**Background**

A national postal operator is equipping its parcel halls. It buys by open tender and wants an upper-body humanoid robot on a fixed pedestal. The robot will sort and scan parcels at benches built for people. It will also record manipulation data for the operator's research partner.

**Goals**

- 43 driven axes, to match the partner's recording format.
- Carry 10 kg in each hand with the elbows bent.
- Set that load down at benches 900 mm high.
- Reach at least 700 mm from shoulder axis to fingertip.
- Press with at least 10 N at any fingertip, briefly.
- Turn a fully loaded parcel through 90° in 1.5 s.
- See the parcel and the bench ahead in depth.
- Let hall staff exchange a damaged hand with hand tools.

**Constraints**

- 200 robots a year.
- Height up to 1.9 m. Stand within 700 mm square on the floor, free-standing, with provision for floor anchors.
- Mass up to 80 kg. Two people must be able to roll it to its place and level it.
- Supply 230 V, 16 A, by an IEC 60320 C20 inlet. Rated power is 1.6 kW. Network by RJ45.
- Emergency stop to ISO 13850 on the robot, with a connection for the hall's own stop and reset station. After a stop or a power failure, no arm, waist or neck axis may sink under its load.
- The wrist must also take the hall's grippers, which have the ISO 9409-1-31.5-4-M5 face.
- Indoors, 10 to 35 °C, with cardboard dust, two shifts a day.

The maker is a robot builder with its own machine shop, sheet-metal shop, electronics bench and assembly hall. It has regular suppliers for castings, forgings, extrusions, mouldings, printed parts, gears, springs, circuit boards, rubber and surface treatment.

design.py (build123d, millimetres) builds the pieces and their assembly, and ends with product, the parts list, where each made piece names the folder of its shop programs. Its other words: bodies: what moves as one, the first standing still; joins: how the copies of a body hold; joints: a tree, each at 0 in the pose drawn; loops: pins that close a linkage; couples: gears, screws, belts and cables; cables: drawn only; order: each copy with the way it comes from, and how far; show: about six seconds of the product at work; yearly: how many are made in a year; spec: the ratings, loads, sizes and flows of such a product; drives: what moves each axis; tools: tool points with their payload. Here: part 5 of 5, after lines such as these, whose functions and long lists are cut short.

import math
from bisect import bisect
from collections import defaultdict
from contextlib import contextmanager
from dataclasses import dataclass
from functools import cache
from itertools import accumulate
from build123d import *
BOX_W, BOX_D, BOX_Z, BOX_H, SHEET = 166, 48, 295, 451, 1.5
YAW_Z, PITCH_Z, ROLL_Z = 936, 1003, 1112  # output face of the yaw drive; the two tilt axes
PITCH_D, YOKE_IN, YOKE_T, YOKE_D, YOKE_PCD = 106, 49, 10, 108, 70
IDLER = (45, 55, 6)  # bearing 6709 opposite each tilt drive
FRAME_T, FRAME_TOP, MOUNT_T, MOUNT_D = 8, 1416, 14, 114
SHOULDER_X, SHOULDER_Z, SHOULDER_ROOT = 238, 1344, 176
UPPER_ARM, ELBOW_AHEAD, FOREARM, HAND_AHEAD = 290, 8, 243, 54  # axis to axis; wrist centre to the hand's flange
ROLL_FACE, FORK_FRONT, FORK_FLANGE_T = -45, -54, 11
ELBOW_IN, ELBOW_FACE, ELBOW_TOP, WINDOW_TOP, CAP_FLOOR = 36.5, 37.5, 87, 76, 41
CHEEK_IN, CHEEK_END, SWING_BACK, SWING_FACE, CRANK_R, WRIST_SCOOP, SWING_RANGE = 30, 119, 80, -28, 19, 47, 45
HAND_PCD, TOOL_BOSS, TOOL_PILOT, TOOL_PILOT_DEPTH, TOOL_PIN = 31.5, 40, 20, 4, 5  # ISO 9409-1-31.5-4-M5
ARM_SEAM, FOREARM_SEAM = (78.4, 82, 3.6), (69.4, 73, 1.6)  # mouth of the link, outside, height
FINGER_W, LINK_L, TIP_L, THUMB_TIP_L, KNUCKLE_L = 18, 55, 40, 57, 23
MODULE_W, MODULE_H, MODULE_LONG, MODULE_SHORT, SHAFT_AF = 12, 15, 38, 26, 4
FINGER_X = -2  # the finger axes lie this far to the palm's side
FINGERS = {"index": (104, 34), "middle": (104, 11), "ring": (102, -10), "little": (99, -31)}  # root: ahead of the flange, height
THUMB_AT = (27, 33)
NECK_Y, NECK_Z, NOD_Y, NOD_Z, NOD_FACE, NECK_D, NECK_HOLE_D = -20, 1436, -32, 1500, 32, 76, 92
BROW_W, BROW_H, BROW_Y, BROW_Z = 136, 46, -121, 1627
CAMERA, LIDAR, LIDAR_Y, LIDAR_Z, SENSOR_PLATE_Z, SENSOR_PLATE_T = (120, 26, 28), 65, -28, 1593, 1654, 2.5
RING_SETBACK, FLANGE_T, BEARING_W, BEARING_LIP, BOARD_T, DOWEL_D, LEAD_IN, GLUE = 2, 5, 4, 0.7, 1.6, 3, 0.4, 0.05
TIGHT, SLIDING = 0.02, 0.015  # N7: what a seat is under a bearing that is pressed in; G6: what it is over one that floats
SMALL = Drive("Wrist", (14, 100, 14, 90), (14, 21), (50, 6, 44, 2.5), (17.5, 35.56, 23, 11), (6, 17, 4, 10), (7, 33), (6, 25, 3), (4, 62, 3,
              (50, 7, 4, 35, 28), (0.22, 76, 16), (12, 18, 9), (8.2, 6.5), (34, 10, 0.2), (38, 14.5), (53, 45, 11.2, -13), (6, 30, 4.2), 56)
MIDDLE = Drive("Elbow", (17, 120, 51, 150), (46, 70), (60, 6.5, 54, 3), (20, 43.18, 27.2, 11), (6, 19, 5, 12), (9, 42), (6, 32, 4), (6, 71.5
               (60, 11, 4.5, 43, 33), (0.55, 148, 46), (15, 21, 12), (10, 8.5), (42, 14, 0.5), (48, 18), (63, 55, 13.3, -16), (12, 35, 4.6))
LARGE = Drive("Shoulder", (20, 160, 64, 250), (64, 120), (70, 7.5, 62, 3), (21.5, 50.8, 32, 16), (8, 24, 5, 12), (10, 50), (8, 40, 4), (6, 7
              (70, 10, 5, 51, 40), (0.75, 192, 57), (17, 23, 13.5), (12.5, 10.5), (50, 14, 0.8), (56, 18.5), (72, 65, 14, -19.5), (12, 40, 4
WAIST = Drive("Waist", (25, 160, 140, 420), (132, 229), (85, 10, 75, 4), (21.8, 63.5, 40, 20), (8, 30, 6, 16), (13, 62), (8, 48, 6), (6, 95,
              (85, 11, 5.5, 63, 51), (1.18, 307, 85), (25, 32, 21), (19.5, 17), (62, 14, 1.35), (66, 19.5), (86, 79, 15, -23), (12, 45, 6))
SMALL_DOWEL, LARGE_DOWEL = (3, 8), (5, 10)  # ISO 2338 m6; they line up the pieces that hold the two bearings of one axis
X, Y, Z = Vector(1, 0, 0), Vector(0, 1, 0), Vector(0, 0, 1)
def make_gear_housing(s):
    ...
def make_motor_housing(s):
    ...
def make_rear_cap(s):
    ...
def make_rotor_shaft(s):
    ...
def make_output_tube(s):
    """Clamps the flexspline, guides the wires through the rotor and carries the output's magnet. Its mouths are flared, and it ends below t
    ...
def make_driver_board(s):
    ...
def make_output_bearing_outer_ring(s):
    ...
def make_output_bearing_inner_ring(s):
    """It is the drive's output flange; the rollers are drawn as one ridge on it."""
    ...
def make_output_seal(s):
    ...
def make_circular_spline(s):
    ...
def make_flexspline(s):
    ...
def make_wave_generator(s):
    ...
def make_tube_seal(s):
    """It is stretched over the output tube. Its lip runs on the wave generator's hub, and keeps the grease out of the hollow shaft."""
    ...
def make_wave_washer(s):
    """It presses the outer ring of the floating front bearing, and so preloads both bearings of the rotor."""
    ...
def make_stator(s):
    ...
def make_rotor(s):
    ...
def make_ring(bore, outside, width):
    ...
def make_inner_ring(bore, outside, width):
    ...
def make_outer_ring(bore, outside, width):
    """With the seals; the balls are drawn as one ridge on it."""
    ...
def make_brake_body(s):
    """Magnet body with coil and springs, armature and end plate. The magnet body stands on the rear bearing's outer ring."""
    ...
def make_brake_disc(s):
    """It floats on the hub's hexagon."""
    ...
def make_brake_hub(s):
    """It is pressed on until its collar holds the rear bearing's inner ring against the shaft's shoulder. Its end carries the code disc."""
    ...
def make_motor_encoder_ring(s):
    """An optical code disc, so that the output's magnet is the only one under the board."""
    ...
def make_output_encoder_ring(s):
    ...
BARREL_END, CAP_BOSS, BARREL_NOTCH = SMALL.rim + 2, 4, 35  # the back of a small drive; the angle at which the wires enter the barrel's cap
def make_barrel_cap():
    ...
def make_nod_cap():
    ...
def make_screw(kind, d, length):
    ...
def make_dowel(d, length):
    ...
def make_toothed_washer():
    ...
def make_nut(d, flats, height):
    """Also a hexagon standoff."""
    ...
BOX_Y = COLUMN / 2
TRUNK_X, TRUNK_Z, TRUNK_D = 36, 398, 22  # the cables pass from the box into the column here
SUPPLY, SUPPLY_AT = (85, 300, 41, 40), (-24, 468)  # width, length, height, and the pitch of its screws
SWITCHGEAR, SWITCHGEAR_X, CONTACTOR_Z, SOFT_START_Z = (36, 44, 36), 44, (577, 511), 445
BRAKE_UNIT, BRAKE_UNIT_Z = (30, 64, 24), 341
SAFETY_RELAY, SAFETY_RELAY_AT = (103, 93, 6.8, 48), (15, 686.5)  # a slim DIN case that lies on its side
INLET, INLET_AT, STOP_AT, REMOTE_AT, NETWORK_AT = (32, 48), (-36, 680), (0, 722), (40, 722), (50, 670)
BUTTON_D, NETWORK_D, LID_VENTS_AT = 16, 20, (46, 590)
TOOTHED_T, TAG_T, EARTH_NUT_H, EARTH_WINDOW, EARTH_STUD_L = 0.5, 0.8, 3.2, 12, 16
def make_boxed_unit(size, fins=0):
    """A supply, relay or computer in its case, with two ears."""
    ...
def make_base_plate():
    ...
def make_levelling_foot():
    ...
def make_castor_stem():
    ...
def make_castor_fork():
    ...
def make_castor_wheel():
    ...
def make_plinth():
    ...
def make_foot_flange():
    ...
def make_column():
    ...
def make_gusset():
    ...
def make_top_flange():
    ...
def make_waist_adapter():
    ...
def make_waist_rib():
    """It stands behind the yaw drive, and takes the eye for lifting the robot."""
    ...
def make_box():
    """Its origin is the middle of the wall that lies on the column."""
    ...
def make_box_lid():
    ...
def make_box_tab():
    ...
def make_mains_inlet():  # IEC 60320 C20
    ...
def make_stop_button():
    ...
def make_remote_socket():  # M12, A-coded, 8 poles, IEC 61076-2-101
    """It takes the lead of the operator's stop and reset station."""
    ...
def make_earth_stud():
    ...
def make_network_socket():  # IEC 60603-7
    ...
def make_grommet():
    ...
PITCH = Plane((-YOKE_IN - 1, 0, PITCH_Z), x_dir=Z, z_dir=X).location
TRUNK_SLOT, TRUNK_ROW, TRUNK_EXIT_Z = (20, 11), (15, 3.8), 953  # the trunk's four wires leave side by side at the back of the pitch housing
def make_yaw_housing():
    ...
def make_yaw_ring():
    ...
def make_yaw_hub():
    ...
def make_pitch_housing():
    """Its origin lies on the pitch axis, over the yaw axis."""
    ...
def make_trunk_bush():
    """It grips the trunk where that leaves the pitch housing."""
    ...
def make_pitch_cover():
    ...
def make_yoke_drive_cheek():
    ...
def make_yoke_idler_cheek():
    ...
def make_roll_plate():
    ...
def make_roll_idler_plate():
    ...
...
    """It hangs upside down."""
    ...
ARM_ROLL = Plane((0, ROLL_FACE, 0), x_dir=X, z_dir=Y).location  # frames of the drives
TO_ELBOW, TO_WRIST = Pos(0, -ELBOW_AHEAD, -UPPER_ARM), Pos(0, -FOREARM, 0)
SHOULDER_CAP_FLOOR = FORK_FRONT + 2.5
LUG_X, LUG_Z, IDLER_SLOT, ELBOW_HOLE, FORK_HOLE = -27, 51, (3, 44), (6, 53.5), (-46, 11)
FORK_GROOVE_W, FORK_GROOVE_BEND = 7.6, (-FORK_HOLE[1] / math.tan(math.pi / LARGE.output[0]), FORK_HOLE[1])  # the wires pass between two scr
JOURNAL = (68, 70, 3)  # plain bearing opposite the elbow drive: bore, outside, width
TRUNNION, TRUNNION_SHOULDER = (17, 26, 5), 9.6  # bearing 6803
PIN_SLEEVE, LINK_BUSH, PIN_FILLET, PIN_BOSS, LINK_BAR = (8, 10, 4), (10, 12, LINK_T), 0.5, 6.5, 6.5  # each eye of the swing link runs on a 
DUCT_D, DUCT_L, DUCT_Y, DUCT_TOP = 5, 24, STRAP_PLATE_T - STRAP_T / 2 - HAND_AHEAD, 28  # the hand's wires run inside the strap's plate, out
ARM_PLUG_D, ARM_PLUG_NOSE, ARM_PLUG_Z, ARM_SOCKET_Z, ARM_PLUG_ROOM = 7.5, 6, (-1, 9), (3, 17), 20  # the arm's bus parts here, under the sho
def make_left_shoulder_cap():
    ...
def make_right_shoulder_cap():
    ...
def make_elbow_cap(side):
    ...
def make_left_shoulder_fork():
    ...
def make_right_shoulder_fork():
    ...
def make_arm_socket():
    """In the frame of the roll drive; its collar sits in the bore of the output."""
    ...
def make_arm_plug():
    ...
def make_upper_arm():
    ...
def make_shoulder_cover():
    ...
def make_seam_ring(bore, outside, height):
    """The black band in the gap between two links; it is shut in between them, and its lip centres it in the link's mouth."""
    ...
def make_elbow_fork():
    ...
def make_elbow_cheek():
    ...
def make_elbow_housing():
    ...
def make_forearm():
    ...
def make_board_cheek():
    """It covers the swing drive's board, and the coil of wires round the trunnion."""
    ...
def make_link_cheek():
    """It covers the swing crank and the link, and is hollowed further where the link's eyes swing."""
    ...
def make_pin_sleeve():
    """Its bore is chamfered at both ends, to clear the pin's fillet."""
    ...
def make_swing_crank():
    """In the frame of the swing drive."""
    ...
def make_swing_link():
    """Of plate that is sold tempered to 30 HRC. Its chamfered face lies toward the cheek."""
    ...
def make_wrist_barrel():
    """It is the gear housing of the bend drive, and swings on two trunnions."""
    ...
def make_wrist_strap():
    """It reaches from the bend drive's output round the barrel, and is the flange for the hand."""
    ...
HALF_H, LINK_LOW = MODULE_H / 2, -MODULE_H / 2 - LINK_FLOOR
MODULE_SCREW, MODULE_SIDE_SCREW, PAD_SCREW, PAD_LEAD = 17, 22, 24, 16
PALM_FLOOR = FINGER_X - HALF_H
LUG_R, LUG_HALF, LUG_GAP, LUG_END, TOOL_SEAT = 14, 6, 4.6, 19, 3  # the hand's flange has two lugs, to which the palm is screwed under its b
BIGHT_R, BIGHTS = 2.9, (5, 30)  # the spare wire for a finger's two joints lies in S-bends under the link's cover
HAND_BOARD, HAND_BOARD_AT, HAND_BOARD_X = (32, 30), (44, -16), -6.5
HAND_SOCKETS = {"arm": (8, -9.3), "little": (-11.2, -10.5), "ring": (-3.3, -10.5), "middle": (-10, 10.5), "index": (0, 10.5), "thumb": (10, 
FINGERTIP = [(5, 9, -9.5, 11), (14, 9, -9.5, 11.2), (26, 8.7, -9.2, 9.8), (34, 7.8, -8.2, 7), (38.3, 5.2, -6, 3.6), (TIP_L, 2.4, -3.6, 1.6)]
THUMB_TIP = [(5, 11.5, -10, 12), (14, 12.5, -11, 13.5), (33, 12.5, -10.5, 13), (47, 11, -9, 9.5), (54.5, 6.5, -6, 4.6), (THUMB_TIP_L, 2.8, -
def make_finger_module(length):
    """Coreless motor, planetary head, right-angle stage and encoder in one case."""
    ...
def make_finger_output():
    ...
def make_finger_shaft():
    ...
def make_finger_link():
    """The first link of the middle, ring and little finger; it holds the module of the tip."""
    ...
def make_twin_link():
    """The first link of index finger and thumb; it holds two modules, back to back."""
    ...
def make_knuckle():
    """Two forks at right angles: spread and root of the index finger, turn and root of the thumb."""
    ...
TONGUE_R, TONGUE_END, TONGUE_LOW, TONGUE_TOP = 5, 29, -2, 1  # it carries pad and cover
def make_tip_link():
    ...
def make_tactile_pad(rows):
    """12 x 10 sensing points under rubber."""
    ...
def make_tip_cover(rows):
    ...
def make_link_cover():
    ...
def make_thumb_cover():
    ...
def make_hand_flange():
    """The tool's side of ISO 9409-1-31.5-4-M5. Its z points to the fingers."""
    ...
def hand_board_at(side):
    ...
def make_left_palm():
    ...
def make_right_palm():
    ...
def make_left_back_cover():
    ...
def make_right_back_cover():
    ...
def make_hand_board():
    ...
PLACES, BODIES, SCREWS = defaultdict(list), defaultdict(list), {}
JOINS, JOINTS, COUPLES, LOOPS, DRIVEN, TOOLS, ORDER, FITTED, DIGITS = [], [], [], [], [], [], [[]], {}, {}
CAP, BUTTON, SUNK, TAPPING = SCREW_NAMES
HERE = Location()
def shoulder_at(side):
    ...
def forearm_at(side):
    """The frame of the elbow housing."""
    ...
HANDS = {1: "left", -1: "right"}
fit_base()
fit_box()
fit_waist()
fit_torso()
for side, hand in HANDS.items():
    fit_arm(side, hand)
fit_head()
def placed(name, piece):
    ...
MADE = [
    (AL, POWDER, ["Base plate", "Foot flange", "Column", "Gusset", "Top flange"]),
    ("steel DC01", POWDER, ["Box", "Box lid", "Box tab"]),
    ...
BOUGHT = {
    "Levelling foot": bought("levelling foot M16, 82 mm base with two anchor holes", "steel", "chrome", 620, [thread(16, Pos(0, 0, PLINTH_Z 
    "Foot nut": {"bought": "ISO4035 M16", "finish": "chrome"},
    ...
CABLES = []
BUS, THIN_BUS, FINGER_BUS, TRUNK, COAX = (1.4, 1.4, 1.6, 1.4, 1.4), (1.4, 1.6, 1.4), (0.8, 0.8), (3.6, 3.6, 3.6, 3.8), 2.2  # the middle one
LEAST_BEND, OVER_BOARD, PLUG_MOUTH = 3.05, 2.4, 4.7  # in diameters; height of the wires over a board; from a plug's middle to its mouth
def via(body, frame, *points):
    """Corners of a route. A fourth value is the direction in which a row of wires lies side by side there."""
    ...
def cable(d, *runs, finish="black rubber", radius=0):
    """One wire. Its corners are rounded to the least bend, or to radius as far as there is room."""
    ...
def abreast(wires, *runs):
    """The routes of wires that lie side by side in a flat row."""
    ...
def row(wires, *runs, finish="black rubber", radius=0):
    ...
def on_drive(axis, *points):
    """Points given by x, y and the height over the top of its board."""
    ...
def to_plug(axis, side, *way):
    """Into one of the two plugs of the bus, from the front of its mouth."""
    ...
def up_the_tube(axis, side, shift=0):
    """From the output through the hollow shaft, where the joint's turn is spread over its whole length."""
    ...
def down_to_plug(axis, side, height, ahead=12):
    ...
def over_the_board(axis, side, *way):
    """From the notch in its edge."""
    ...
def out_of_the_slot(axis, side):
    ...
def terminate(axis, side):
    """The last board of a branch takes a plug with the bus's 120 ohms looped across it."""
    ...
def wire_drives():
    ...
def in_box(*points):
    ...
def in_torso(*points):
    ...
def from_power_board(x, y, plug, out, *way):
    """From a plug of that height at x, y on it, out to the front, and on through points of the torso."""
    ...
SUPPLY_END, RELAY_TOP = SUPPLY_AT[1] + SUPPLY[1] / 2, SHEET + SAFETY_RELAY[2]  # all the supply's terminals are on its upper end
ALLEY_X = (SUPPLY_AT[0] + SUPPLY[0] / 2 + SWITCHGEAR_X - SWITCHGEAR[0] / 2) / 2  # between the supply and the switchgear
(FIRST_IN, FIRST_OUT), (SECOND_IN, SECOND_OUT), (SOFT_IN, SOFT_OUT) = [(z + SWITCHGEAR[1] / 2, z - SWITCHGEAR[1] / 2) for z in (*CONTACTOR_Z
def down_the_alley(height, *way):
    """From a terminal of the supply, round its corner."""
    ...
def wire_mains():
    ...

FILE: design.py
def wire_stand():
    x, chopper, (stop_x, stop_z), remote_x = SWITCHGEAR_X, BRAKE_UNIT_Z + BRAKE_UNIT[1] / 2, STOP_AT, REMOTE_AT[0]
    cable(3.6, in_box((12, 33, SUPPLY_END), (12, 33, SUPPLY_END + 14), (x, 33, SUPPLY_END + 14), (x, 33, FIRST_IN)), finish="red rubber")
    for start, end in ((FIRST_OUT, SECOND_IN), (SECOND_OUT, SOFT_IN)):
        cable(3.6, in_box((x, 33, start), (x, 33, end)), finish="red rubber")
    cable(1.6, down_the_alley(16, (ALLEY_X, SOFT_IN + 19), (x - 14, SOFT_IN + 9), (x - 14, SOFT_IN)))  # 0 V of the soft start
    cable(3, in_box((x + 10, 14, SOFT_OUT), (x + 10, 14, chopper)), finish="red rubber")  # the brake chopper: switched 48 V
    cable(3, down_the_alley(11, (ALLEY_X, chopper + 19), (x - 12, chopper + 6), (x - 12, chopper)))  # and the supply's 0 V
    signal = lambda number, *points: row((1.6,) * number, in_box(*points), finish="yellow rubber")
    signal(2, (-20, 12, SUPPLY_END, X), (-20, 12, 624), (-20, 5.5, 634), (-20, 5.5, SAFETY_RELAY_AT[1] - SAFETY_RELAY[1] / 2))  # 24 V to the safety relay
    signal(2, (stop_x, RELAY_TOP, stop_z - 19, X), (stop_x, 22, stop_z - 19), (stop_x, 22, stop_z - 7.5))  # both channels to the stop button
    signal(2, (stop_x + 7.5, 22, stop_z, Z), (remote_x - 2, 22, stop_z), (remote_x - 2, 29, stop_z))  # on to the remote socket
    signal(4, (remote_x + 1, 29, stop_z, Z), (remote_x + 1, RELAY_TOP, stop_z))  # back from there, with the reset pair
    signal(4, (x + 10, RELAY_TOP, 648, X), (x + 10, 15, 648), (x + 10, 15, FIRST_IN))  # a pair for the coils, and the loop through the mirror contacts
    signal(4, (x + 10, 15, FIRST_OUT, X), (x + 10, 15, SECOND_IN))


def wire_trunk():
    """Switched 48 V, return, standby 48 V and network. They twist in the column, and hang in a bow between bush and clamp that pays out for both tilts."""
    (clamp_x, clamp_z), flat = TRUNK_CLAMP_AT, YOKE_IN + FRAME_T + TRUNK_ROW[1] / 2
    routes = abreast(TRUNK, via("stand", HERE, (TRUNK_X, BOX_Y, TRUNK_Z, X), (TRUNK_X, 1, TRUNK_Z), (TRUNK_X, 1, TRUNK_Z + 60), (0, 1, 700), (0, 1, 780)),
                     via("pelvis", HERE, (0, 1, TRUNK_EXIT_Z - 12), (0, 1, TRUNK_EXIT_Z), (0, 13, TRUNK_EXIT_Z), (0, 42, TRUNK_EXIT_Z), (0, 72, TRUNK_EXIT_Z)),
                     in_torso((0, 72, 1010), (66, 65, 1050), (54, 65, 1126), (0, 63, 1140), (clamp_x + 30, flat, clamp_z), (clamp_x + 7, flat, clamp_z, Z), (clamp_x - 15, flat, clamp_z)))
    x, z = [route[0][1].X for route in routes], [route[-1][1].Z for route in routes]
    (motors_x, motors_y), (standby_x, standby_y), (network_x, network_z), turn = POWER_SOCKETS["motors"], POWER_SOCKETS["standby"], NETWORK_AT, (ALLEY_X, SOFT_OUT - 6)
    starts = [in_box((x[0], 14, SOFT_OUT), (x[0], 14, TRUNK_Z)), *[down_the_alley(height, turn, (at, TRUNK_Z)) for at, height in zip(x[1:3], (22, 28))],
              in_box((network_x - 9, 24, network_z), (ALLEY_X, 24, network_z), (ALLEY_X, 39, SUPPLY_END + 24), (ALLEY_X, 39, turn[1]), (x[3], 39, TRUNK_Z))]
    plugs = [(motors_x + XT60_PITCH, motors_y, 14), (motors_x, motors_y, 14), (standby_x + XT30_PITCH, standby_y, 9)]
    ends = [*[from_power_board(*plug, out, (-out, -out, at + 30), (-out, flat, at))[::-1] for plug, out, at in zip(plugs, (95, 95, 99), z)], in_torso((-92, flat, z[3]), (-92, 75, 1240), (-56, 75, 1240))]
    for d, *runs in zip(TRUNK, starts, routes, ends):
        cable(d, *runs, radius=25)


def branch(name, wires, *runs):
    """Power from the branch's fused plug, and CAN from the socket below it."""
    x, out = BRANCH_X[name] - XT30_PITCH / 2, 82
    for d, route in zip(wires, abreast(wires, from_power_board(x, BRANCH_PLUG_Y, 9, out), *runs)):
        cable(d, *([from_power_board(x, BRANCH_BUS_Y, 4, out), route[2:]] if d == max(wires) else [route]))


def wire_waist():
    """Its branch runs down from the chest: roll, pitch, yaw. It crosses each axis inside that drive's hollow shaft."""
    x, cheek, edge = BRANCH_X["waist"] - XT30_PITCH / 2, -YOKE_IN - YOKE_T - 1.2, PITCH.position.X + WAIST.rim + BOARD_T + OVER_BOARD
    branch("waist", BUS, in_torso((x, -82, 1302), (-58, -82, 1302), (-58, -82, 1200), (0, -64, 1150), (0, -64, ROLL_Z, X)), up_the_tube("waist roll", 1))
    row(BUS, out_of_the_slot("waist roll", -1), via("yoke", HERE, (0, 28.8, 1166), (0, 9, 1166), (-30, 9, 1160), (-44, 9, 1132), (cheek, 9, 1132, Y), (cheek, 9, 1060), (cheek, 0, 1040), (cheek, 0, PITCH_Z, Y)),
        up_the_tube("waist pitch", 1))
    row(BUS, to_plug("waist pitch", -1, -3)[::-1], via("pelvis", HERE, (edge, -16, 982), (edge, -29, 965.8), (0, -29, 965.8), (0, -17, 958.9), (0, -3, 956.2, X)), on_drive("waist yaw", (0, 3, -8, X)),
        to_plug("waist yaw", 1, (0, 3, OVER_BOARD, X), (0, 18, OVER_BOARD), (WAIST.board[2] + 2, 18, OVER_BOARD), -6))
    terminate("waist yaw", -1)


def wire_torso():
    (x, y), pair = POWER_SOCKETS["converter"], lambda d, *runs: row((d, d), *runs, finish="red rubber")
    pair(2, from_power_board(x + XT30_PITCH / 2, y, 9, 82, (59, -82, 1250), (59, -38, 1250, Z), (31, -38, 1250)))
    pair(2.2, in_torso((-31, -36, 1243, Z), (-60, -36, 1243), (-60, 20, 1243), (-52, 20, 1243)))  # 12 V to the AI module
    pair(2.2, in_torso((-31, -36, 1256, Z), (-63, -36, 1256), (-63, 75, 1256), (-56, 75, 1256)))  # and to the computer
    cable(COAX, in_torso((52, 20, 1256), (63, 20, 1256), (63, 75, 1256), (56, 75, 1256)))  # the network between the two
    for d, name, x in ((3.5, "computer", 5), (2, "sound", 0)):
        cable(d, from_power_board(*POWER_SOCKETS[name], 4, 82, (x, -82, 1178), (x, 78, 1178), (x, 78, 1204)))
    pair(1.4, in_torso((-20, 83, 1204, X), (-20, 83, FAN_AT[2] + FAN / 2)))
    pair(1.4, from_power_board(*POWER_SOCKETS["speaker"], 4, 89, (-20, -89, 1250), (0, -89, 1336), (0, SPEAKER_Y + 17, 1336)))


def wire_head():
    """Bus, camera and lidar all pass through the neck drive's hollow shaft, and lie in bows in the neck bracket that pay out for the nod.

    The two data leads end in the socket on the head bracket; the head brings its own, with their plug."""
    x, cup, board = BRANCH_X["neck"] - XT30_PITCH / 2, NECK_Z + 13, NECK_Z - SMALL.rim - BOARD_T
    branch("neck", THIN_BUS, in_torso((x, -82, board - 14), (x, -50, board - 14), (SMALL.board[2], -36, board - 14)), down_to_plug("neck yaw", -1, 14))
    row(THIN_BUS, up_the_tube("neck yaw", 1, 0.9)[::-1], via("neck", HERE, (-0.9, NECK_Y, cup, Y), (-22, NECK_Y + 4, cup), (-16, 2, cup + 4), (-2, 3, 1476)),
        over_the_board("nod", 1, (0, 38, -14), (0, 38, OVER_BOARD, X)))
    terminate("nod", -1)
    jaw = ((30, 2, 1531), (34, -16, 1530), (38, -40, 1531), (50, -51, 1530), (63, -48, 1545), (68.5, -44, 1556), (71, -38, 1572), (73, -12, 1596), (72.5, 14, 1616), (67, 36, 1626), (*ROOF_HOLE, 1632), (*ROOF_HOLE, 1649))
    for side, bow, end in ((-1, [(20, -4, cup + 5), (-9, 6, cup + 10)], [(-61, -10, 1648), (-46, -40, 1641), (-40, -80, BROW_Z), (-40, BROW_Y + CAMERA[1], BROW_Z)]),
                           (1, [(26, -20, cup), (24, -5, cup + 1), (9, 6, cup + 13)], [(40, 30, 1649), (14, 24, 1646), (14, LIDAR_Y + LIDAR / 2, 1646)])):
        y, contact = NECK_Y - side * COAX / 2, (NECK_PLUG_AT[0] + side * NECK_PLUG_PITCH / 2, NECK_PLUG_AT[1])
        cable(COAX, in_torso((6 * side, 20, 1322), (6 * side, 20, board - 12), (1.1, y, board - 12)), via("neck", HERE, (1.1, y, cup), *bow),
              via("head", HERE, (*contact, NECK_SOCKET_Z[0] - 10), (*contact, NECK_SOCKET_Z[0])))
        cable(COAX, via("head", HERE, (*contact, NECK_PLUG_Z[1]), (*contact, NECK_PLUG_Z[1] + 8), *[(side * x, y, z) for x, y, z in jaw], *end))


def on_hand_board(side, hand, at, *points):
    """Points given by x, y and the height over its top."""
    return via(f"{hand} hand", at * hand_board_at(side) * Pos(0, 0, BOARD_T), *points)


def wire_hand(side, hand, at):
    """Two twisted pairs lie side by side along each digit, from module to module; the last of them feeds the pad."""
    inside = lambda *points: via(f"{hand} hand", at, *[(side * x, -u, z, *lie) for x, u, z, *lie in points])
    on = lambda digit, k: lambda *points: via(f"{hand} {digit} {('link', 'tip')[k - 1]}", DIGITS[f"{hand} {digit}"][k], *points)
    over, r = HALF_H + 0.45, BIGHT_R
    bight = lambda y: [(0, y - 0.1, over, X), *[(across * 2 * r, y + on * r, over) for across, on in ((0, 1), (1, 1), (1, 3), (-1, 3), (-1, 5), (0, 5))]]
    pad = [(0, PAD_LEAD, over + 0.3, X), (0, PAD_LEAD, TONGUE_LOW)]
    for name in (*FINGERS, "thumb"):
        (x, y), link, tip = HAND_SOCKETS[name], on(name, 1), on(name, 2)
        socket = on_hand_board(side, hand, at, (x, y, 1.6, X), (x, y, 7))
        if name == "thumb":
            back = FINGER_X + HALF_H + 0.45
            runs = [socket + inside((back + 1, THUMB_AT[0] + 1, 2), (back, THUMB_AT[0] + 1, 10, Y)),
                    [*inside((back, THUMB_AT[0] - 1, 13, Y), (8.6, 23, 20), (5.5, 16, 26)), *link((0, -15, 15, X), (0, -4, 21), (0, 3, 16), (0, 5, over + 0.2), (0, 23.5, over))],
                    [*link((0, 30, over, X), (0, 51, over + 0.2), (0, 52, 17)), *tip((0, -5, 21), (0, 1.5, 17), (0, 1.5, over + 0.3), *pad)]]
        else:
            (u, z), (inlet, case, joint) = FINGERS[name], (60, MODULE_W / 2, FINGER_W / 2) if name == "index" else (68, HALF_H, HALF_H)
            back, clear = FINGER_X + case + 0.45, FINGER_X + joint + 0.8
            runs = [socket + inside((6.8, 53, min(z, 3) * 0.8), (6.8, inlet - 5, z), (back, inlet + 3, z, Z)),
                    [*inside((back, inlet + 4, z, Z), (clear, inlet + 9, z), (clear, u - 6, z)), *link(*bight(BIGHTS[0]), (0, BIGHTS[0] + 6 * r + 1, over))],
                    [*link(*bight(BIGHTS[1]), (0, LINK_L, over + 0.6)), *tip((0, 4, over + 0.3), *pad)]]
        for run in runs + [link((0, 24.5, over, X), (0, 29, over))] * (name in ("index", "thumb")):
            row(FINGER_BUS, run)


def wire_arm(side, hand):
    at, elbow, axis = shoulder_at(side), forearm_at(side), lambda name: f"{hand} {name}"
    wrist, x, (hole_x, hole_z), (slot_y, slot_z) = elbow * TO_WRIST, BRANCH_X[axis("arm")] - XT30_PITCH / 2, FORK_HOLE, ELBOW_HOLE
    mirrored = lambda body, frame, *points: via(body, frame, *[(side * x, *rest) for x, *rest in points])
    groove, under_cap, twist = SHOULDER_CAP_FLOOR + 1.1, CAP_FLOOR + 1, MIDDLE.board[2]
    window, low = SHOULDER_Z + 7, SHOULDER_Z - 6  # it dips under the driver's way to the chest panel's screw
    branch(axis("arm"), BUS, in_torso((x, -82, window), (x, -LARGE.board[2], window), (side * 56, -LARGE.board[2], low)), down_to_plug(axis("shoulder pitch"), -side, 14, SHOULDER_Z - low - LARGE.board[3]))
    row(BUS, up_the_tube(axis("shoulder pitch"), side)[::-1],
        mirrored(axis("shoulder"), at, (-48.3, 0, 0, Z), (hole_x - 0.5, -30, hole_z), (hole_x, groove, hole_z, Z), (FORK_GROOVE_BEND[0], groove, hole_z), (0, groove, 0), (0, ROLL_FACE + ARM_PLUG_Z[0], 0)))
    row(BUS, via(axis("shoulder"), at * ARM_ROLL, (0, 0, ARM_SOCKET_Z[1], Y)), up_the_tube(axis("shoulder roll"), 1))
    row(BUS, out_of_the_slot(axis("shoulder roll"), -1),  # the folds let the twist drive be plugged before it goes in
        via(axis("upper arm"), at, (0, 24.6, -62), (0, -30, -62), (0, -30, -78), (twist, 28, -78), (twist, 28, -96)), down_to_plug(axis("arm twist"), 1, 31))
    row(BUS, up_the_tube(axis("arm twist"), -1)[::-1],
        via(axis("elbow fork"), at * TO_ELBOW, (0, ELBOW_AHEAD, slot_z + 2.5, Y), (under_cap, slot_y, slot_z + 2.5, Y), (under_cap, slot_y - 1, 38), (under_cap, 11.5, 20), (under_cap, 0, 0)),
        up_the_tube(axis("elbow"), 1))
    row(THIN_BUS, out_of_the_slot(axis("elbow"), -1),  # and so does this loop for the forearm's drive
        via(axis("elbow"), elbow, (-28, -44.5, 0), (-14, -44.5, 22, Y), (14, -44.5, 22), (25, -44.5, 4), (23, -44.5, -16), (SMALL.board[2], -44.5, -16, Y)), to_plug(axis("forearm twist"), 1, 2))
    over = SWING_FACE + SMALL.rim + BOARD_T + OVER_BOARD
    row(THIN_BUS, up_the_tube(axis("forearm twist"), -1)[::-1], via(axis("forearm"), wrist, (0, 113, 0, Z), (over - 0.1, 107.9, 0, Z)), over_the_board(axis("wrist swing"), 1))
    coil = [(32.3, *tuple(Vector(17.5, 0).rotate(Axis.Z, -45 * k))[:2], X) for k in range(1, 8)]  # round the trunnion: it winds and unwinds as the wrist swings
    notch = lambda r, height: (*tuple(Vector(0, r).rotate(Axis.Z, BARREL_NOTCH))[:2], height, X.rotate(Axis.Z, BARREL_NOTCH))
    row(THIN_BUS, to_plug(axis("wrist swing"), -1, (1, -27, OVER_BOARD, X), (1, 0, OVER_BOARD), 0)[::-1], via(axis("forearm"), wrist, (32.3, 40, 0, Z), (32.3, 26, 0, X), *coil[:4]),
        via(axis("wrist"), wrist, *coil[4:], (28, 19.5, -1)), to_plug(axis("wrist bend"), -1, notch(32.5, -16), notch(32.5, OVER_BOARD), 16))
    x, y = HAND_SOCKETS["arm"]
    palm = wrist * Pos(0, -HAND_AHEAD, 0)
    row(THIN_BUS, up_the_tube(axis("wrist bend"), 1)[::-1], via(axis("hand"), wrist, (0, 0, 37.4, X), (0, DUCT_Y + 7, 37.4), (0, DUCT_Y, 30.4), (0, DUCT_Y, 0, X), (0, -HAND_AHEAD - LUG_END, -0.5, Z)),
        on_hand_board(side, hand, palm, (x, 15.5, 4), (x, y + PLUG_MOUTH, 1.8, X)))
    wire_hand(side, hand, palm)


wire_drives()
wire_mains()
wire_stand()
wire_trunk()
wire_waist()
wire_torso()
wire_head()
for side, hand in HANDS.items():
    wire_arm(side, hand)


# ================================================================ at work: it takes a parcel with both hands, turns, and lays it down
def both(**moves):
    return {f"{hand} {joint.replace('_', ' ')}": angle for hand in HANDS.values() for joint, angle in moves.items()}


def grip(angle):
    return both(**{f"{finger}_{joint}": angle for finger in FINGERS for joint in ("root", "tip")})


REST = {name: 0 for name in (drive["joint"] for drive in DRIVEN)}
# The controller keeps the moment of arms and load about the column within the waist's rated torque, so the full payload is carried close to the body.
# That is 53% of what tips the free stand, and 85% of what the yaw drive's bearing is allowed.
SHOW = [
    {"move": {"waist yaw": -40, "waist pitch": 12, "waist roll": -5, "neck yaw": -20, "nod": 25, **both(shoulder_pitch=-12, shoulder_roll=20, elbow=-35, wrist_swing=15, thumb_root=-35, thumb_turn=20)}, "seconds": 1.5},
    {"move": {**both(shoulder_roll=8), "left arm twist": -14, "right arm twist": 14, "left wrist bend": 15, "right wrist bend": -15, **grip(40)}, "seconds": 0.8},
    {"move": {"waist yaw": 55, "waist pitch": -4, "waist roll": 6, "neck yaw": 30, "nod": 5, **both(shoulder_pitch=-32, elbow=20, wrist_swing=-20)}, "seconds": 1.6},
    {"move": {"waist pitch": 8, "nod": 25, **both(shoulder_pitch=-15, shoulder_roll=28, elbow=-25), "left forearm twist": -70, "right forearm twist": 70, **grip(0)}, "seconds": 1.2},
    {"move": REST, "seconds": 1.4},
]


if __name__ == "__main__":
    assembly = Compound(children=[
        *placed("Base plate", make_base_plate()),  # Base plate
        *placed("Levelling foot", make_levelling_foot()),  # Levelling foot
        *placed("Foot nut", make_nut(16, 24, 8)),  # Foot nut
        *placed("Castor stem", make_castor_stem()),  # Castor stem
        *placed("Castor fork", make_castor_fork()),  # Castor fork
        *placed("Castor wheel", make_castor_wheel()),  # Castor wheel
        *placed("Castor nut", make_nut(10, 16, 8.4)),  # Castor nut
        *placed("Plinth", make_plinth()),  # Plinth
        *placed("Foot flange", make_foot_flange()),  # Foot flange
        *placed("Column", make_column()),  # Column
        *placed("Gusset", make_gusset()),  # Gusset
        *placed("Top flange", make_top_flange()),  # Top flange
        *placed("Box tab", make_box_tab()),  # Box tab
        *placed("Box", make_box()),  # Box
        *placed("Box standoff", make_nut(4, 7, BOX_D - 2 * SHEET)),  # Box standoff
        *placed("Grommet", make_grommet()),  # Grommet
        *placed("Power supply", make_boxed_unit(SUPPLY)),  # Power supply
        *placed("Contactor", make_boxed_unit(SWITCHGEAR)),  # Contactor
        *placed("Soft start", make_boxed_unit(SWITCHGEAR)),  # Soft start
        *placed("Brake chopper", make_boxed_unit(BRAKE_UNIT, 4)),  # Brake chopper
        *placed("Safety relay", make_boxed_unit(SAFETY_RELAY)),  # Safety relay
        *placed("Earth stud", make_earth_stud()),  # Earth stud
        *placed("Earth tag", make_ring(4.3, 9, TAG_T)),  # Earth tag
        *placed("Toothed washer", make_toothed_washer()),  # Toothed washer
        *placed("Earth nut", make_nut(4, 7, EARTH_NUT_H)),  # Earth nut
        *placed("Box lid", make_box_lid()),  # Box lid
        *placed("Mains inlet", make_mains_inlet()),  # Mains inlet
        *placed("Stop button", make_stop_button()),  # Stop button
        *placed("Stop button nut", make_nut(16, 19, 4)),  # Stop button nut
        *placed("Remote socket", make_remote_socket()),  # Remote socket
        *placed("Remote socket nut", make_nut(BUTTON_D, 19, 3)),  # Remote socket nut
        *placed("Network socket", make_network_socket()),  # Network socket
        *placed("Network socket nut", make_nut(NETWORK_D, 24, 4)),  # Network socket nut
        *placed("Waist adapter", make_waist_adapter()),  # Waist adapter
        *placed("Yaw housing", make_yaw_housing()),  # Yaw housing
        *placed("Waist rib", make_waist_rib()),  # Waist rib
        *placed("Waist gear housing", make_gear_housing(WAIST)),  # Waist gear housing
        *placed("Waist output bearing outer ring", make_output_bearing_outer_ring(WAIST)),  # Waist output bearing outer ring
        *placed("Waist output bearing inner ring", make_output_bearing_inner_ring(WAIST)),  # Waist output bearing inner ring
        *placed("Waist output seal", make_output_seal(WAIST)),  # Waist output seal
        *placed("Waist flexspline", make_flexspline(WAIST)),  # Waist flexspline
        *placed("Waist output tube", make_output_tube(WAIST)),  # Waist output tube
        *placed("Waist tube seal", make_tube_seal(WAIST)),  # Waist tube seal
        *placed("Waist circular spline", make_circular_spline(WAIST)),  # Waist circular spline
        *placed("Waist motor housing", make_motor_housing(WAIST)),  # Waist motor housing
        *placed("Waist wave washer", make_wave_washer(WAIST)),  # Waist wave washer
        *placed("Waist rotor bearing outer ring", make_outer_ring(*WAIST.shaft[:2], BEARING_W)),  # Waist rotor bearing outer ring
        *placed("Waist rotor bearing inner ring", make_inner_ring(*WAIST.shaft[:2], BEARING_W)),  # Waist rotor bearing inner ring
        *placed("Waist stator", make_stator(WAIST)),  # Waist stator
        *placed("Waist rotor shaft", make_rotor_shaft(WAIST)),  # Waist rotor shaft
        *placed("Waist rotor", make_rotor(WAIST)),  # Waist rotor
        *placed("Waist wave generator", make_wave_generator(WAIST)),  # Waist wave generator
        *placed("Waist rear cap", make_rear_cap(WAIST)),  # Waist rear cap
        *placed("Waist brake hub", make_brake_hub(WAIST)),  # Waist brake hub
        *placed("Waist brake disc", make_brake_disc(WAIST)),  # Waist brake disc
        *placed("Waist brake", make_brake_body(WAIST)),  # Waist brake
        *placed("Waist motor encoder ring", make_motor_encoder_ring(WAIST)),  # Waist motor encoder ring
        *placed("Waist output encoder ring", make_output_encoder_ring(WAIST)),  # Waist output encoder ring
        *placed("Waist driver board", make_driver_board(WAIST)),  # Waist driver board
        *placed("Yaw ring", make_yaw_ring()),  # Yaw ring
        *placed("Yaw hub", make_yaw_hub()),  # Yaw hub
        *placed("Pitch housing", make_pitch_housing()),  # Pitch housing
        *placed("Trunk bush", make_trunk_bush()),  # Trunk bush
        *placed("Pitch cover", make_pitch_cover()),  # Pitch cover
        *placed("Yoke drive cheek", make_yoke_drive_cheek()),  # Yoke drive cheek
        *placed("Roll plate", make_roll_plate()),  # Roll plate
        *placed("Roll idler plate", make_roll_idler_plate()),  # Roll idler plate
        *placed("Yoke idler cheek", make_yoke_idler_cheek()),  # Yoke idler cheek
        *placed("Idler bearing outer ring", make_outer_ring(*IDLER)),  # Idler bearing outer ring
        *placed("Idler bearing inner ring", make_inner_ring(*IDLER)),  # Idler bearing inner ring
        *placed("Front frame", make_front_frame()),  # Front frame

        *placed("Converter", make_boxed_unit(CONVERTER, 6)),  # Converter
        *placed("Board spacer", make_ring(3.2, 6, BOARD_POST)),  # Board spacer
        *placed("Power board", make_power_board()),  # Power board
        *placed("Shoulder mount", make_shoulder_mount()),  # Shoulder mount
        *placed("Back frame", make_back_frame()),  # Back frame
        *placed("Trunk clamp", make_trunk_clamp()),  # Trunk clamp
        *placed("AI module", make_boxed_unit(AI_MODULE, 12)),  # AI module
        *placed("Computer", make_boxed_unit(COMPUTER, 12)),  # Computer
        *placed("Neck plate", make_neck_plate()),  # Neck plate
        *placed("Wrist gear housing", make_gear_housing(SMALL)),  # Wrist gear housing
        *placed("Wrist output bearing outer ring", make_output_bearing_outer_ring(SMALL)),  # Wrist output bearing outer ring
        *placed("Wrist output bearing inner ring", make_output_bearing_inner_ring(SMALL)),  # Wrist output bearing inner ring
        *placed("Wrist output seal", make_output_seal(SMALL)),  # Wrist output seal
        *placed("Wrist flexspline", make_flexspline(SMALL)),  # Wrist flexspline
        *placed("Wrist output tube", make_output_tube(SMALL)),  # Wrist output tube
        *placed("Wrist tube seal", make_tube_seal(SMALL)),  # Wrist tube seal
        *placed("Wrist circular spline", make_circular_spline(SMALL)),  # Wrist circular spline
        *placed("Wrist motor housing", make_motor_housing(SMALL)),  # Wrist motor housing
        *placed("Wrist wave washer", make_wave_washer(SMALL)),  # Wrist wave washer
        *placed("Wrist rotor bearing outer ring", make_outer_ring(*SMALL.shaft[:2], BEARING_W)),  # Wrist rotor bearing outer ring
        *placed("Wrist rotor bearing inner ring", make_inner_ring(*SMALL.shaft[:2], BEARING_W)),  # Wrist rotor bearing inner ring
        *placed("Wrist stator", make_stator(SMALL)),  # Wrist stator
        *placed("Wrist rotor shaft", make_rotor_shaft(SMALL)),  # Wrist rotor shaft
        *placed("Wrist rotor", make_rotor(SMALL)),  # Wrist rotor
        *placed("Wrist wave generator", make_wave_generator(SMALL)),  # Wrist wave generator
        *placed("Wrist rear cap", make_rear_cap(SMALL)),  # Wrist rear cap
        *placed("Wrist brake hub", make_brake_hub(SMALL)),  # Wrist brake hub
        *placed("Wrist brake disc", make_brake_disc(SMALL)),  # Wrist brake disc
        *placed("Wrist brake", make_brake_body(SMALL)),  # Wrist brake
        *placed("Wrist motor encoder ring", make_motor_encoder_ring(SMALL)),  # Wrist motor encoder ring
        *placed("Wrist output encoder ring", make_output_encoder_ring(SMALL)),  # Wrist output encoder ring
        *placed("Wrist driver board", make_driver_board(SMALL)),  # Wrist driver board
        *placed("Front shell", make_front_shell()),  # Front shell
        *placed("Chest panel", make_chest_panel()),  # Chest panel
        *placed("Speaker", make_speaker()),  # Speaker
        *placed("Panel standoff", make_panel_standoff()),  # Panel standoff
        *placed("Back shell", make_back_shell()),  # Back shell
        *placed("Fan", make_fan()),  # Fan
        *placed("Collar", make_collar()),  # Collar
        *placed("Left cuff", make_left_cuff()),  # Left cuff
        *placed("Cuff dish", make_cuff_dish()),  # Cuff dish
        *placed("Shoulder gear housing", make_gear_housing(LARGE)),  # Shoulder gear housing
        *placed("Shoulder output bearing outer ring", make_output_bearing_outer_ring(LARGE)),  # Shoulder output bearing outer ring
        *placed("Shoulder output bearing inner ring", make_output_bearing_inner_ring(LARGE)),  # Shoulder output bearing inner ring
        *placed("Shoulder output seal", make_output_seal(LARGE)),  # Shoulder output seal
        *placed("Shoulder flexspline", make_flexspline(LARGE)),  # Shoulder flexspline
        *placed("Shoulder output tube", make_output_tube(LARGE)),  # Shoulder output tube
        *placed("Shoulder tube seal", make_tube_seal(LARGE)),  # Shoulder tube seal
        *placed("Shoulder circular spline", make_circular_spline(LARGE)),  # Shoulder circular spline
        *placed("Shoulder motor housing", make_motor_housing(LARGE)),  # Shoulder motor housing
        *placed("Shoulder wave washer", make_wave_washer(LARGE)),  # Shoulder wave washer
        *placed("Shoulder rotor bearing outer ring", make_outer_ring(*LARGE.shaft[:2], BEARING_W)),  # Shoulder rotor bearing outer ring
        *placed("Shoulder rotor bearing inner ring", make_inner_ring(*LARGE.shaft[:2], BEARING_W)),  # Shoulder rotor bearing inner ring
        *placed("Shoulder stator", make_stator(LARGE)),  # Shoulder stator
        *placed("Shoulder rotor shaft", make_rotor_shaft(LARGE)),  # Shoulder rotor shaft
        *placed("Shoulder rotor", make_rotor(LARGE)),  # Shoulder rotor
        *placed("Shoulder wave generator", make_wave_generator(LARGE)),  # Shoulder wave generator
        *placed("Shoulder rear cap", make_rear_cap(LARGE)),  # Shoulder rear cap
        *placed("Shoulder brake hub", make_brake_hub(LARGE)),  # Shoulder brake hub
        *placed("Shoulder brake disc", make_brake_disc(LARGE)),  # Shoulder brake disc
        *placed("Shoulder brake", make_brake_body(LARGE)),  # Shoulder brake
        *placed("Shoulder motor encoder ring", make_motor_encoder_ring(LARGE)),  # Shoulder motor encoder ring
        *placed("Shoulder output encoder ring", make_output_encoder_ring(LARGE)),  # Shoulder output encoder ring
        *placed("Shoulder driver board", make_driver_board(LARGE)),  # Shoulder driver board
        *placed("Left shoulder fork", make_left_shoulder_fork()),  # Left shoulder fork
        *placed("Upper arm", make_upper_arm()),  # Upper arm
        *placed("Arm socket", make_arm_socket()),  # Arm socket
        *placed("Arm plug", make_arm_plug()),  # Arm plug
        *placed("Shoulder cover", make_shoulder_cover()),  # Shoulder cover
        *placed("Elbow gear housing", make_gear_housing(MIDDLE)),  # Elbow gear housing
        *placed("Elbow output bearing outer ring", make_output_bearing_outer_ring(MIDDLE)),  # Elbow output bearing outer ring
        *placed("Elbow output bearing inner ring", make_output_bearing_inner_ring(MIDDLE)),  # Elbow output bearing inner ring
        *placed("Elbow output seal", make_output_seal(MIDDLE)),  # Elbow output seal
        *placed("Elbow flexspline", make_flexspline(MIDDLE)),  # Elbow flexspline
        *placed("Elbow output tube", make_output_tube(MIDDLE)),  # Elbow output tube
        *placed("Elbow tube seal", make_tube_seal(MIDDLE)),  # Elbow tube seal
        *placed("Elbow circular spline", make_circular_spline(MIDDLE)),  # Elbow circular spline
        *placed("Elbow motor housing", make_motor_housing(MIDDLE)),  # Elbow motor housing
        *placed("Elbow wave washer", make_wave_washer(MIDDLE)),  # Elbow wave washer
        *placed("Elbow rotor bearing outer ring", make_outer_ring(*MIDDLE.shaft[:2], BEARING_W)),  # Elbow rotor bearing outer ring
        *placed("Elbow rotor bearing inner ring", make_inner_ring(*MIDDLE.shaft[:2], BEARING_W)),  # Elbow rotor bearing inner ring
        *placed("Elbow stator", make_stator(MIDDLE)),  # Elbow stator
        *placed("Elbow rotor shaft", make_rotor_shaft(MIDDLE)),  # Elbow rotor shaft
        *placed("Elbow rotor", make_rotor(MIDDLE)),  # Elbow rotor
        *placed("Elbow wave generator", make_wave_generator(MIDDLE)),  # Elbow wave generator
        *placed("Elbow rear cap", make_rear_cap(MIDDLE)),  # Elbow rear cap
        *placed("Elbow brake hub", make_brake_hub(MIDDLE)),  # Elbow brake hub
        *placed("Elbow brake disc", make_brake_disc(MIDDLE)),  # Elbow brake disc
        *placed("Elbow brake", make_brake_body(MIDDLE)),  # Elbow brake
        *placed("Elbow motor encoder ring", make_motor_encoder_ring(MIDDLE)),  # Elbow motor encoder ring
        *placed("Elbow output encoder ring", make_output_encoder_ring(MIDDLE)),  # Elbow output encoder ring
        *placed("Elbow driver board", make_driver_board(MIDDLE)),  # Elbow driver board
        *placed("Arm seam ring", make_seam_ring(*ARM_SEAM)),  # Arm seam ring
        *placed("Elbow fork", make_elbow_fork()),  # Elbow fork
        *placed("Elbow housing", make_elbow_housing()),  # Elbow housing
        *placed("Forearm seam ring", make_seam_ring(*FOREARM_SEAM)),  # Forearm seam ring
        *placed("Elbow cheek", make_elbow_cheek()),  # Elbow cheek
        *placed("Elbow journal", make_ring(*JOURNAL)),  # Elbow journal
        *placed("Elbow drive cap", make_elbow_cap(1)),  # Elbow drive cap
        *placed("Elbow idler cap", make_elbow_cap(-1)),  # Elbow idler cap
        *placed("Forearm", make_forearm()),  # Forearm
        *placed("Swing crank", make_swing_crank()),  # Swing crank
        *placed("Pin sleeve", make_pin_sleeve()),  # Pin sleeve
        *placed("Board cheek", make_board_cheek()),  # Board cheek
        *placed("Trunnion bearing outer ring", make_outer_ring(*TRUNNION)),  # Trunnion bearing outer ring
        *placed("Trunnion bearing inner ring", make_inner_ring(*TRUNNION)),  # Trunnion bearing inner ring
        *placed("Wrist barrel", make_wrist_barrel()),  # Wrist barrel
        *placed("Barrel cap", make_barrel_cap()),  # Barrel cap
        *placed("Wrist strap", make_wrist_strap()),  # Wrist strap
        *placed("Left palm", make_left_palm()),  # Left palm
        *placed("Twin link", make_twin_link()),  # Twin link
        *placed("Short finger module", make_finger_module(MODULE_SHORT)),  # Short finger module
        *placed("Short finger module output", make_finger_output()),  # Short finger module output
        *placed("Tip link", make_tip_link()),  # Tip link
        *placed("Fingertip pad", make_tactile_pad(FINGERTIP)),  # Fingertip pad
        *placed("Fingertip cover", make_tip_cover(FINGERTIP)),  # Fingertip cover
        *placed("Finger shaft", make_finger_shaft()),  # Finger shaft
        *placed("Link cover", make_link_cover()),  # Link cover
        *placed("Knuckle", make_knuckle()),  # Knuckle
        *placed("Finger link", make_finger_link()),  # Finger link
        *placed("Long finger module", make_finger_module(MODULE_LONG)),  # Long finger module
        *placed("Long finger module output", make_finger_output()),  # Long finger module output
        *placed("Thumb tip pad", make_tactile_pad(THUMB_TIP)),  # Thumb tip pad
        *placed("Thumb tip cover", make_tip_cover(THUMB_TIP)),  # Thumb tip cover
        *placed("Thumb cover", make_thumb_cover()),  # Thumb cover
        *placed("Hand board spacer", make_ring(2.2, 4, HAND_BOARD_X - PALM_FLOOR)),  # Hand board spacer
        *placed("Hand board", make_hand_board()),  # Hand board
        *placed("Hand flange", make_hand_flange()),  # Hand flange
        *placed("Left back cover", make_left_back_cover()),  # Left back cover
        *placed("Swing link", make_swing_link()),  # Swing link
        *placed("Link bush", make_ring(LINK_BUSH[0], LINK_BUSH[1] + TIGHT, LINK_BUSH[2])),  # Link bush
        *placed("Link cheek", make_link_cheek()),  # Link cheek
        *placed("Left shoulder cap", make_left_shoulder_cap()),  # Left shoulder cap
        *placed("Right cuff", make_right_cuff()),  # Right cuff
        *placed("Right shoulder fork", make_right_shoulder_fork()),  # Right shoulder fork
        *placed("Right palm", make_right_palm()),  # Right palm
        *placed("Right back cover", make_right_back_cover()),  # Right back cover
        *placed("Right shoulder cap", make_right_shoulder_cap()),  # Right shoulder cap
        *placed("Neck bracket", make_neck_bracket()),  # Neck bracket
        *placed("Head bracket", make_head_bracket()),  # Head bracket
        *placed("Neck socket", make_neck_socket()),  # Neck socket
        *placed("Neck plug", make_neck_plug()),  # Neck plug
        *placed("Nod cap", make_nod_cap()),  # Nod cap
        *placed("Jaw", make_jaw()),  # Jaw
        *placed("Liner", make_liner()),  # Liner
        *placed("Crown", make_crown()),  # Crown
        *placed("Camera", make_camera()),  # Camera
        *placed("Camera window", make_camera_window()),  # Camera window
        *placed("Camera lens", make_camera_lens()),  # Camera lens
        *placed("Sensor plate", make_sensor_plate()),  # Sensor plate
        *placed("Lidar", make_lidar()),  # Lidar
        *placed("Visor", make_visor()),  # Visor
        *placed("Dowel 3x8", make_dowel(*SMALL_DOWEL)),  # Dowel 3x8
        *placed("Dowel 5x10", make_dowel(*LARGE_DOWEL)),  # Dowel 5x10
        *placed("Countersunk screw M2x5", make_screw(SUNK, 2, 5)),  # Countersunk screw M2x5
        *placed("Countersunk screw M2x6", make_screw(SUNK, 2, 6)),  # Countersunk screw M2x6
        *placed("Countersunk screw M2x8", make_screw(SUNK, 2, 8)),  # Countersunk screw M2x8
        *placed("Countersunk screw M3x8", make_screw(SUNK, 3, 8)),  # Countersunk screw M3x8
        *placed("Countersunk screw M3x10", make_screw(SUNK, 3, 10)),  # Countersunk screw M3x10
        *placed("Countersunk screw M3x12", make_screw(SUNK, 3, 12)),  # Countersunk screw M3x12
        *placed("Countersunk screw M4x8", make_screw(SUNK, 4, 8)),  # Countersunk screw M4x8
        *placed("Countersunk screw M4x10", make_screw(SUNK, 4, 10)),  # Countersunk screw M4x10
        *placed("Countersunk screw M4x16", make_screw(SUNK, 4, 16)),  # Countersunk screw M4x16
        *placed("Countersunk screw M5x16", make_screw(SUNK, 5, 16)),  # Countersunk screw M5x16
        *placed("Cap screw M2x5", make_screw(CAP, 2, 5)),  # Cap screw M2x5
        *placed("Cap screw M2x8", make_screw(CAP, 2, 8)),  # Cap screw M2x8
        *placed("Cap screw M2.5x8", make_screw(CAP, 2.5, 8)),  # Cap screw M2.5x8
        *placed("Cap screw M2.5x30", make_screw(CAP, 2.5, 30)),  # Cap screw M2.5x30
        *placed("Cap screw M3x8", make_screw(CAP, 3, 8)),  # Cap screw M3x8
        *placed("Cap screw M3x10", make_screw(CAP, 3, 10)),  # Cap screw M3x10
        *placed("Cap screw M3x12", make_screw(CAP, 3, 12)),  # Cap screw M3x12
        *placed("Cap screw M3x14", make_screw(CAP, 3, 14)),  # Cap screw M3x14
        *placed("Cap screw M3x20", make_screw(CAP, 3, 20)),  # Cap screw M3x20
        *placed("Cap screw M3x35", make_screw(CAP, 3, 35)),  # Cap screw M3x35
        *placed("Cap screw M3x40", make_screw(CAP, 3, 40)),  # Cap screw M3x40
        *placed("Cap screw M4x8", make_screw(CAP, 4, 8)),  # Cap screw M4x8
        *placed("Cap screw M4x10", make_screw(CAP, 4, 10)),  # Cap screw M4x10
        *placed("Cap screw M4x12", make_screw(CAP, 4, 12)),  # Cap screw M4x12
        *placed("Cap screw M4x20", make_screw(CAP, 4, 20)),  # Cap screw M4x20
        *placed("Cap screw M4x35", make_screw(CAP, 4, 35)),  # Cap screw M4x35
        *placed("Cap screw M4x45", make_screw(CAP, 4, 45)),  # Cap screw M4x45
        *placed("Cap screw M5x10", make_screw(CAP, 5, 10)),  # Cap screw M5x10
        *placed("Cap screw M5x12", make_screw(CAP, 5, 12)),  # Cap screw M5x12
        *placed("Cap screw M5x16", make_screw(CAP, 5, 16)),  # Cap screw M5x16
        *placed("Cap screw M6x16", make_screw(CAP, 6, 16)),  # Cap screw M6x16
        *placed("Cap screw M6x25", make_screw(CAP, 6, 25)),  # Cap screw M6x25
        *placed("Cap screw M6x30", make_screw(CAP, 6, 30)),  # Cap screw M6x30
        *placed("Cap screw M8x30", make_screw(CAP, 8, 30)),  # Cap screw M8x30
        *placed("Button screw M2.5x6", make_screw(BUTTON, 2.5, 6)),  # Button screw M2.5x6
        *placed("Button screw M2.5x10", make_screw(BUTTON, 2.5, 10)),  # Button screw M2.5x10
        *placed("Button screw M4x10", make_screw(BUTTON, 4, 10)),  # Button screw M4x10
        *placed("Button screw M4x12", make_screw(BUTTON, 4, 12)),  # Button screw M4x12
        *placed("Button screw M4x16", make_screw(BUTTON, 4, 16)),  # Button screw M4x16
        *placed("Button screw M6x12", make_screw(BUTTON, 6, 12)),  # Button screw M6x12
        *placed("Tapping screw 2.2x6.5", make_screw(TAPPING, 2.2, 6.5)),  # Tapping screw 2.2x6.5
        *placed("Tapping screw 2.2x9.5", make_screw(TAPPING, 2.2, 9.5)),  # Tapping screw 2.2x9.5
        *placed("Tapping screw 2.9x9.5", make_screw(TAPPING, 2.9, 9.5)),  # Tapping screw 2.9x9.5
        *placed("Tapping screw 3.5x22", make_screw(TAPPING, 3.5, 22)),  # Tapping screw 3.5x22
    ])

product = {
    "name": "Robotera M7 upper-body humanoid on a pedestal",
    "yearly": 200,
    "pieces": {**{name: {"folder": name.lower().replace(" ", "_"), "material": material, "finish": finish} for material, finish, names in MADE for name in names}, **BOUGHT},
    "bodies": dict(BODIES),
    "joins": JOINS,
    "joints": JOINTS,
    "loops": LOOPS,
    "couples": COUPLES,
    "drives": DRIVEN,
    "tools": TOOLS,
    "cables": CABLES,
    "order": ORDER[0],
    "show": SHOW,
    "spec": {"grams": 33000 + 32000, "size": [None, None, 1712], "volts": 230, "watts": 1600,  # the stand's 32 kg are an estimate
             "mates": [["Wrist strap-1", f"PCD {HAND_PCD}"]]},
}
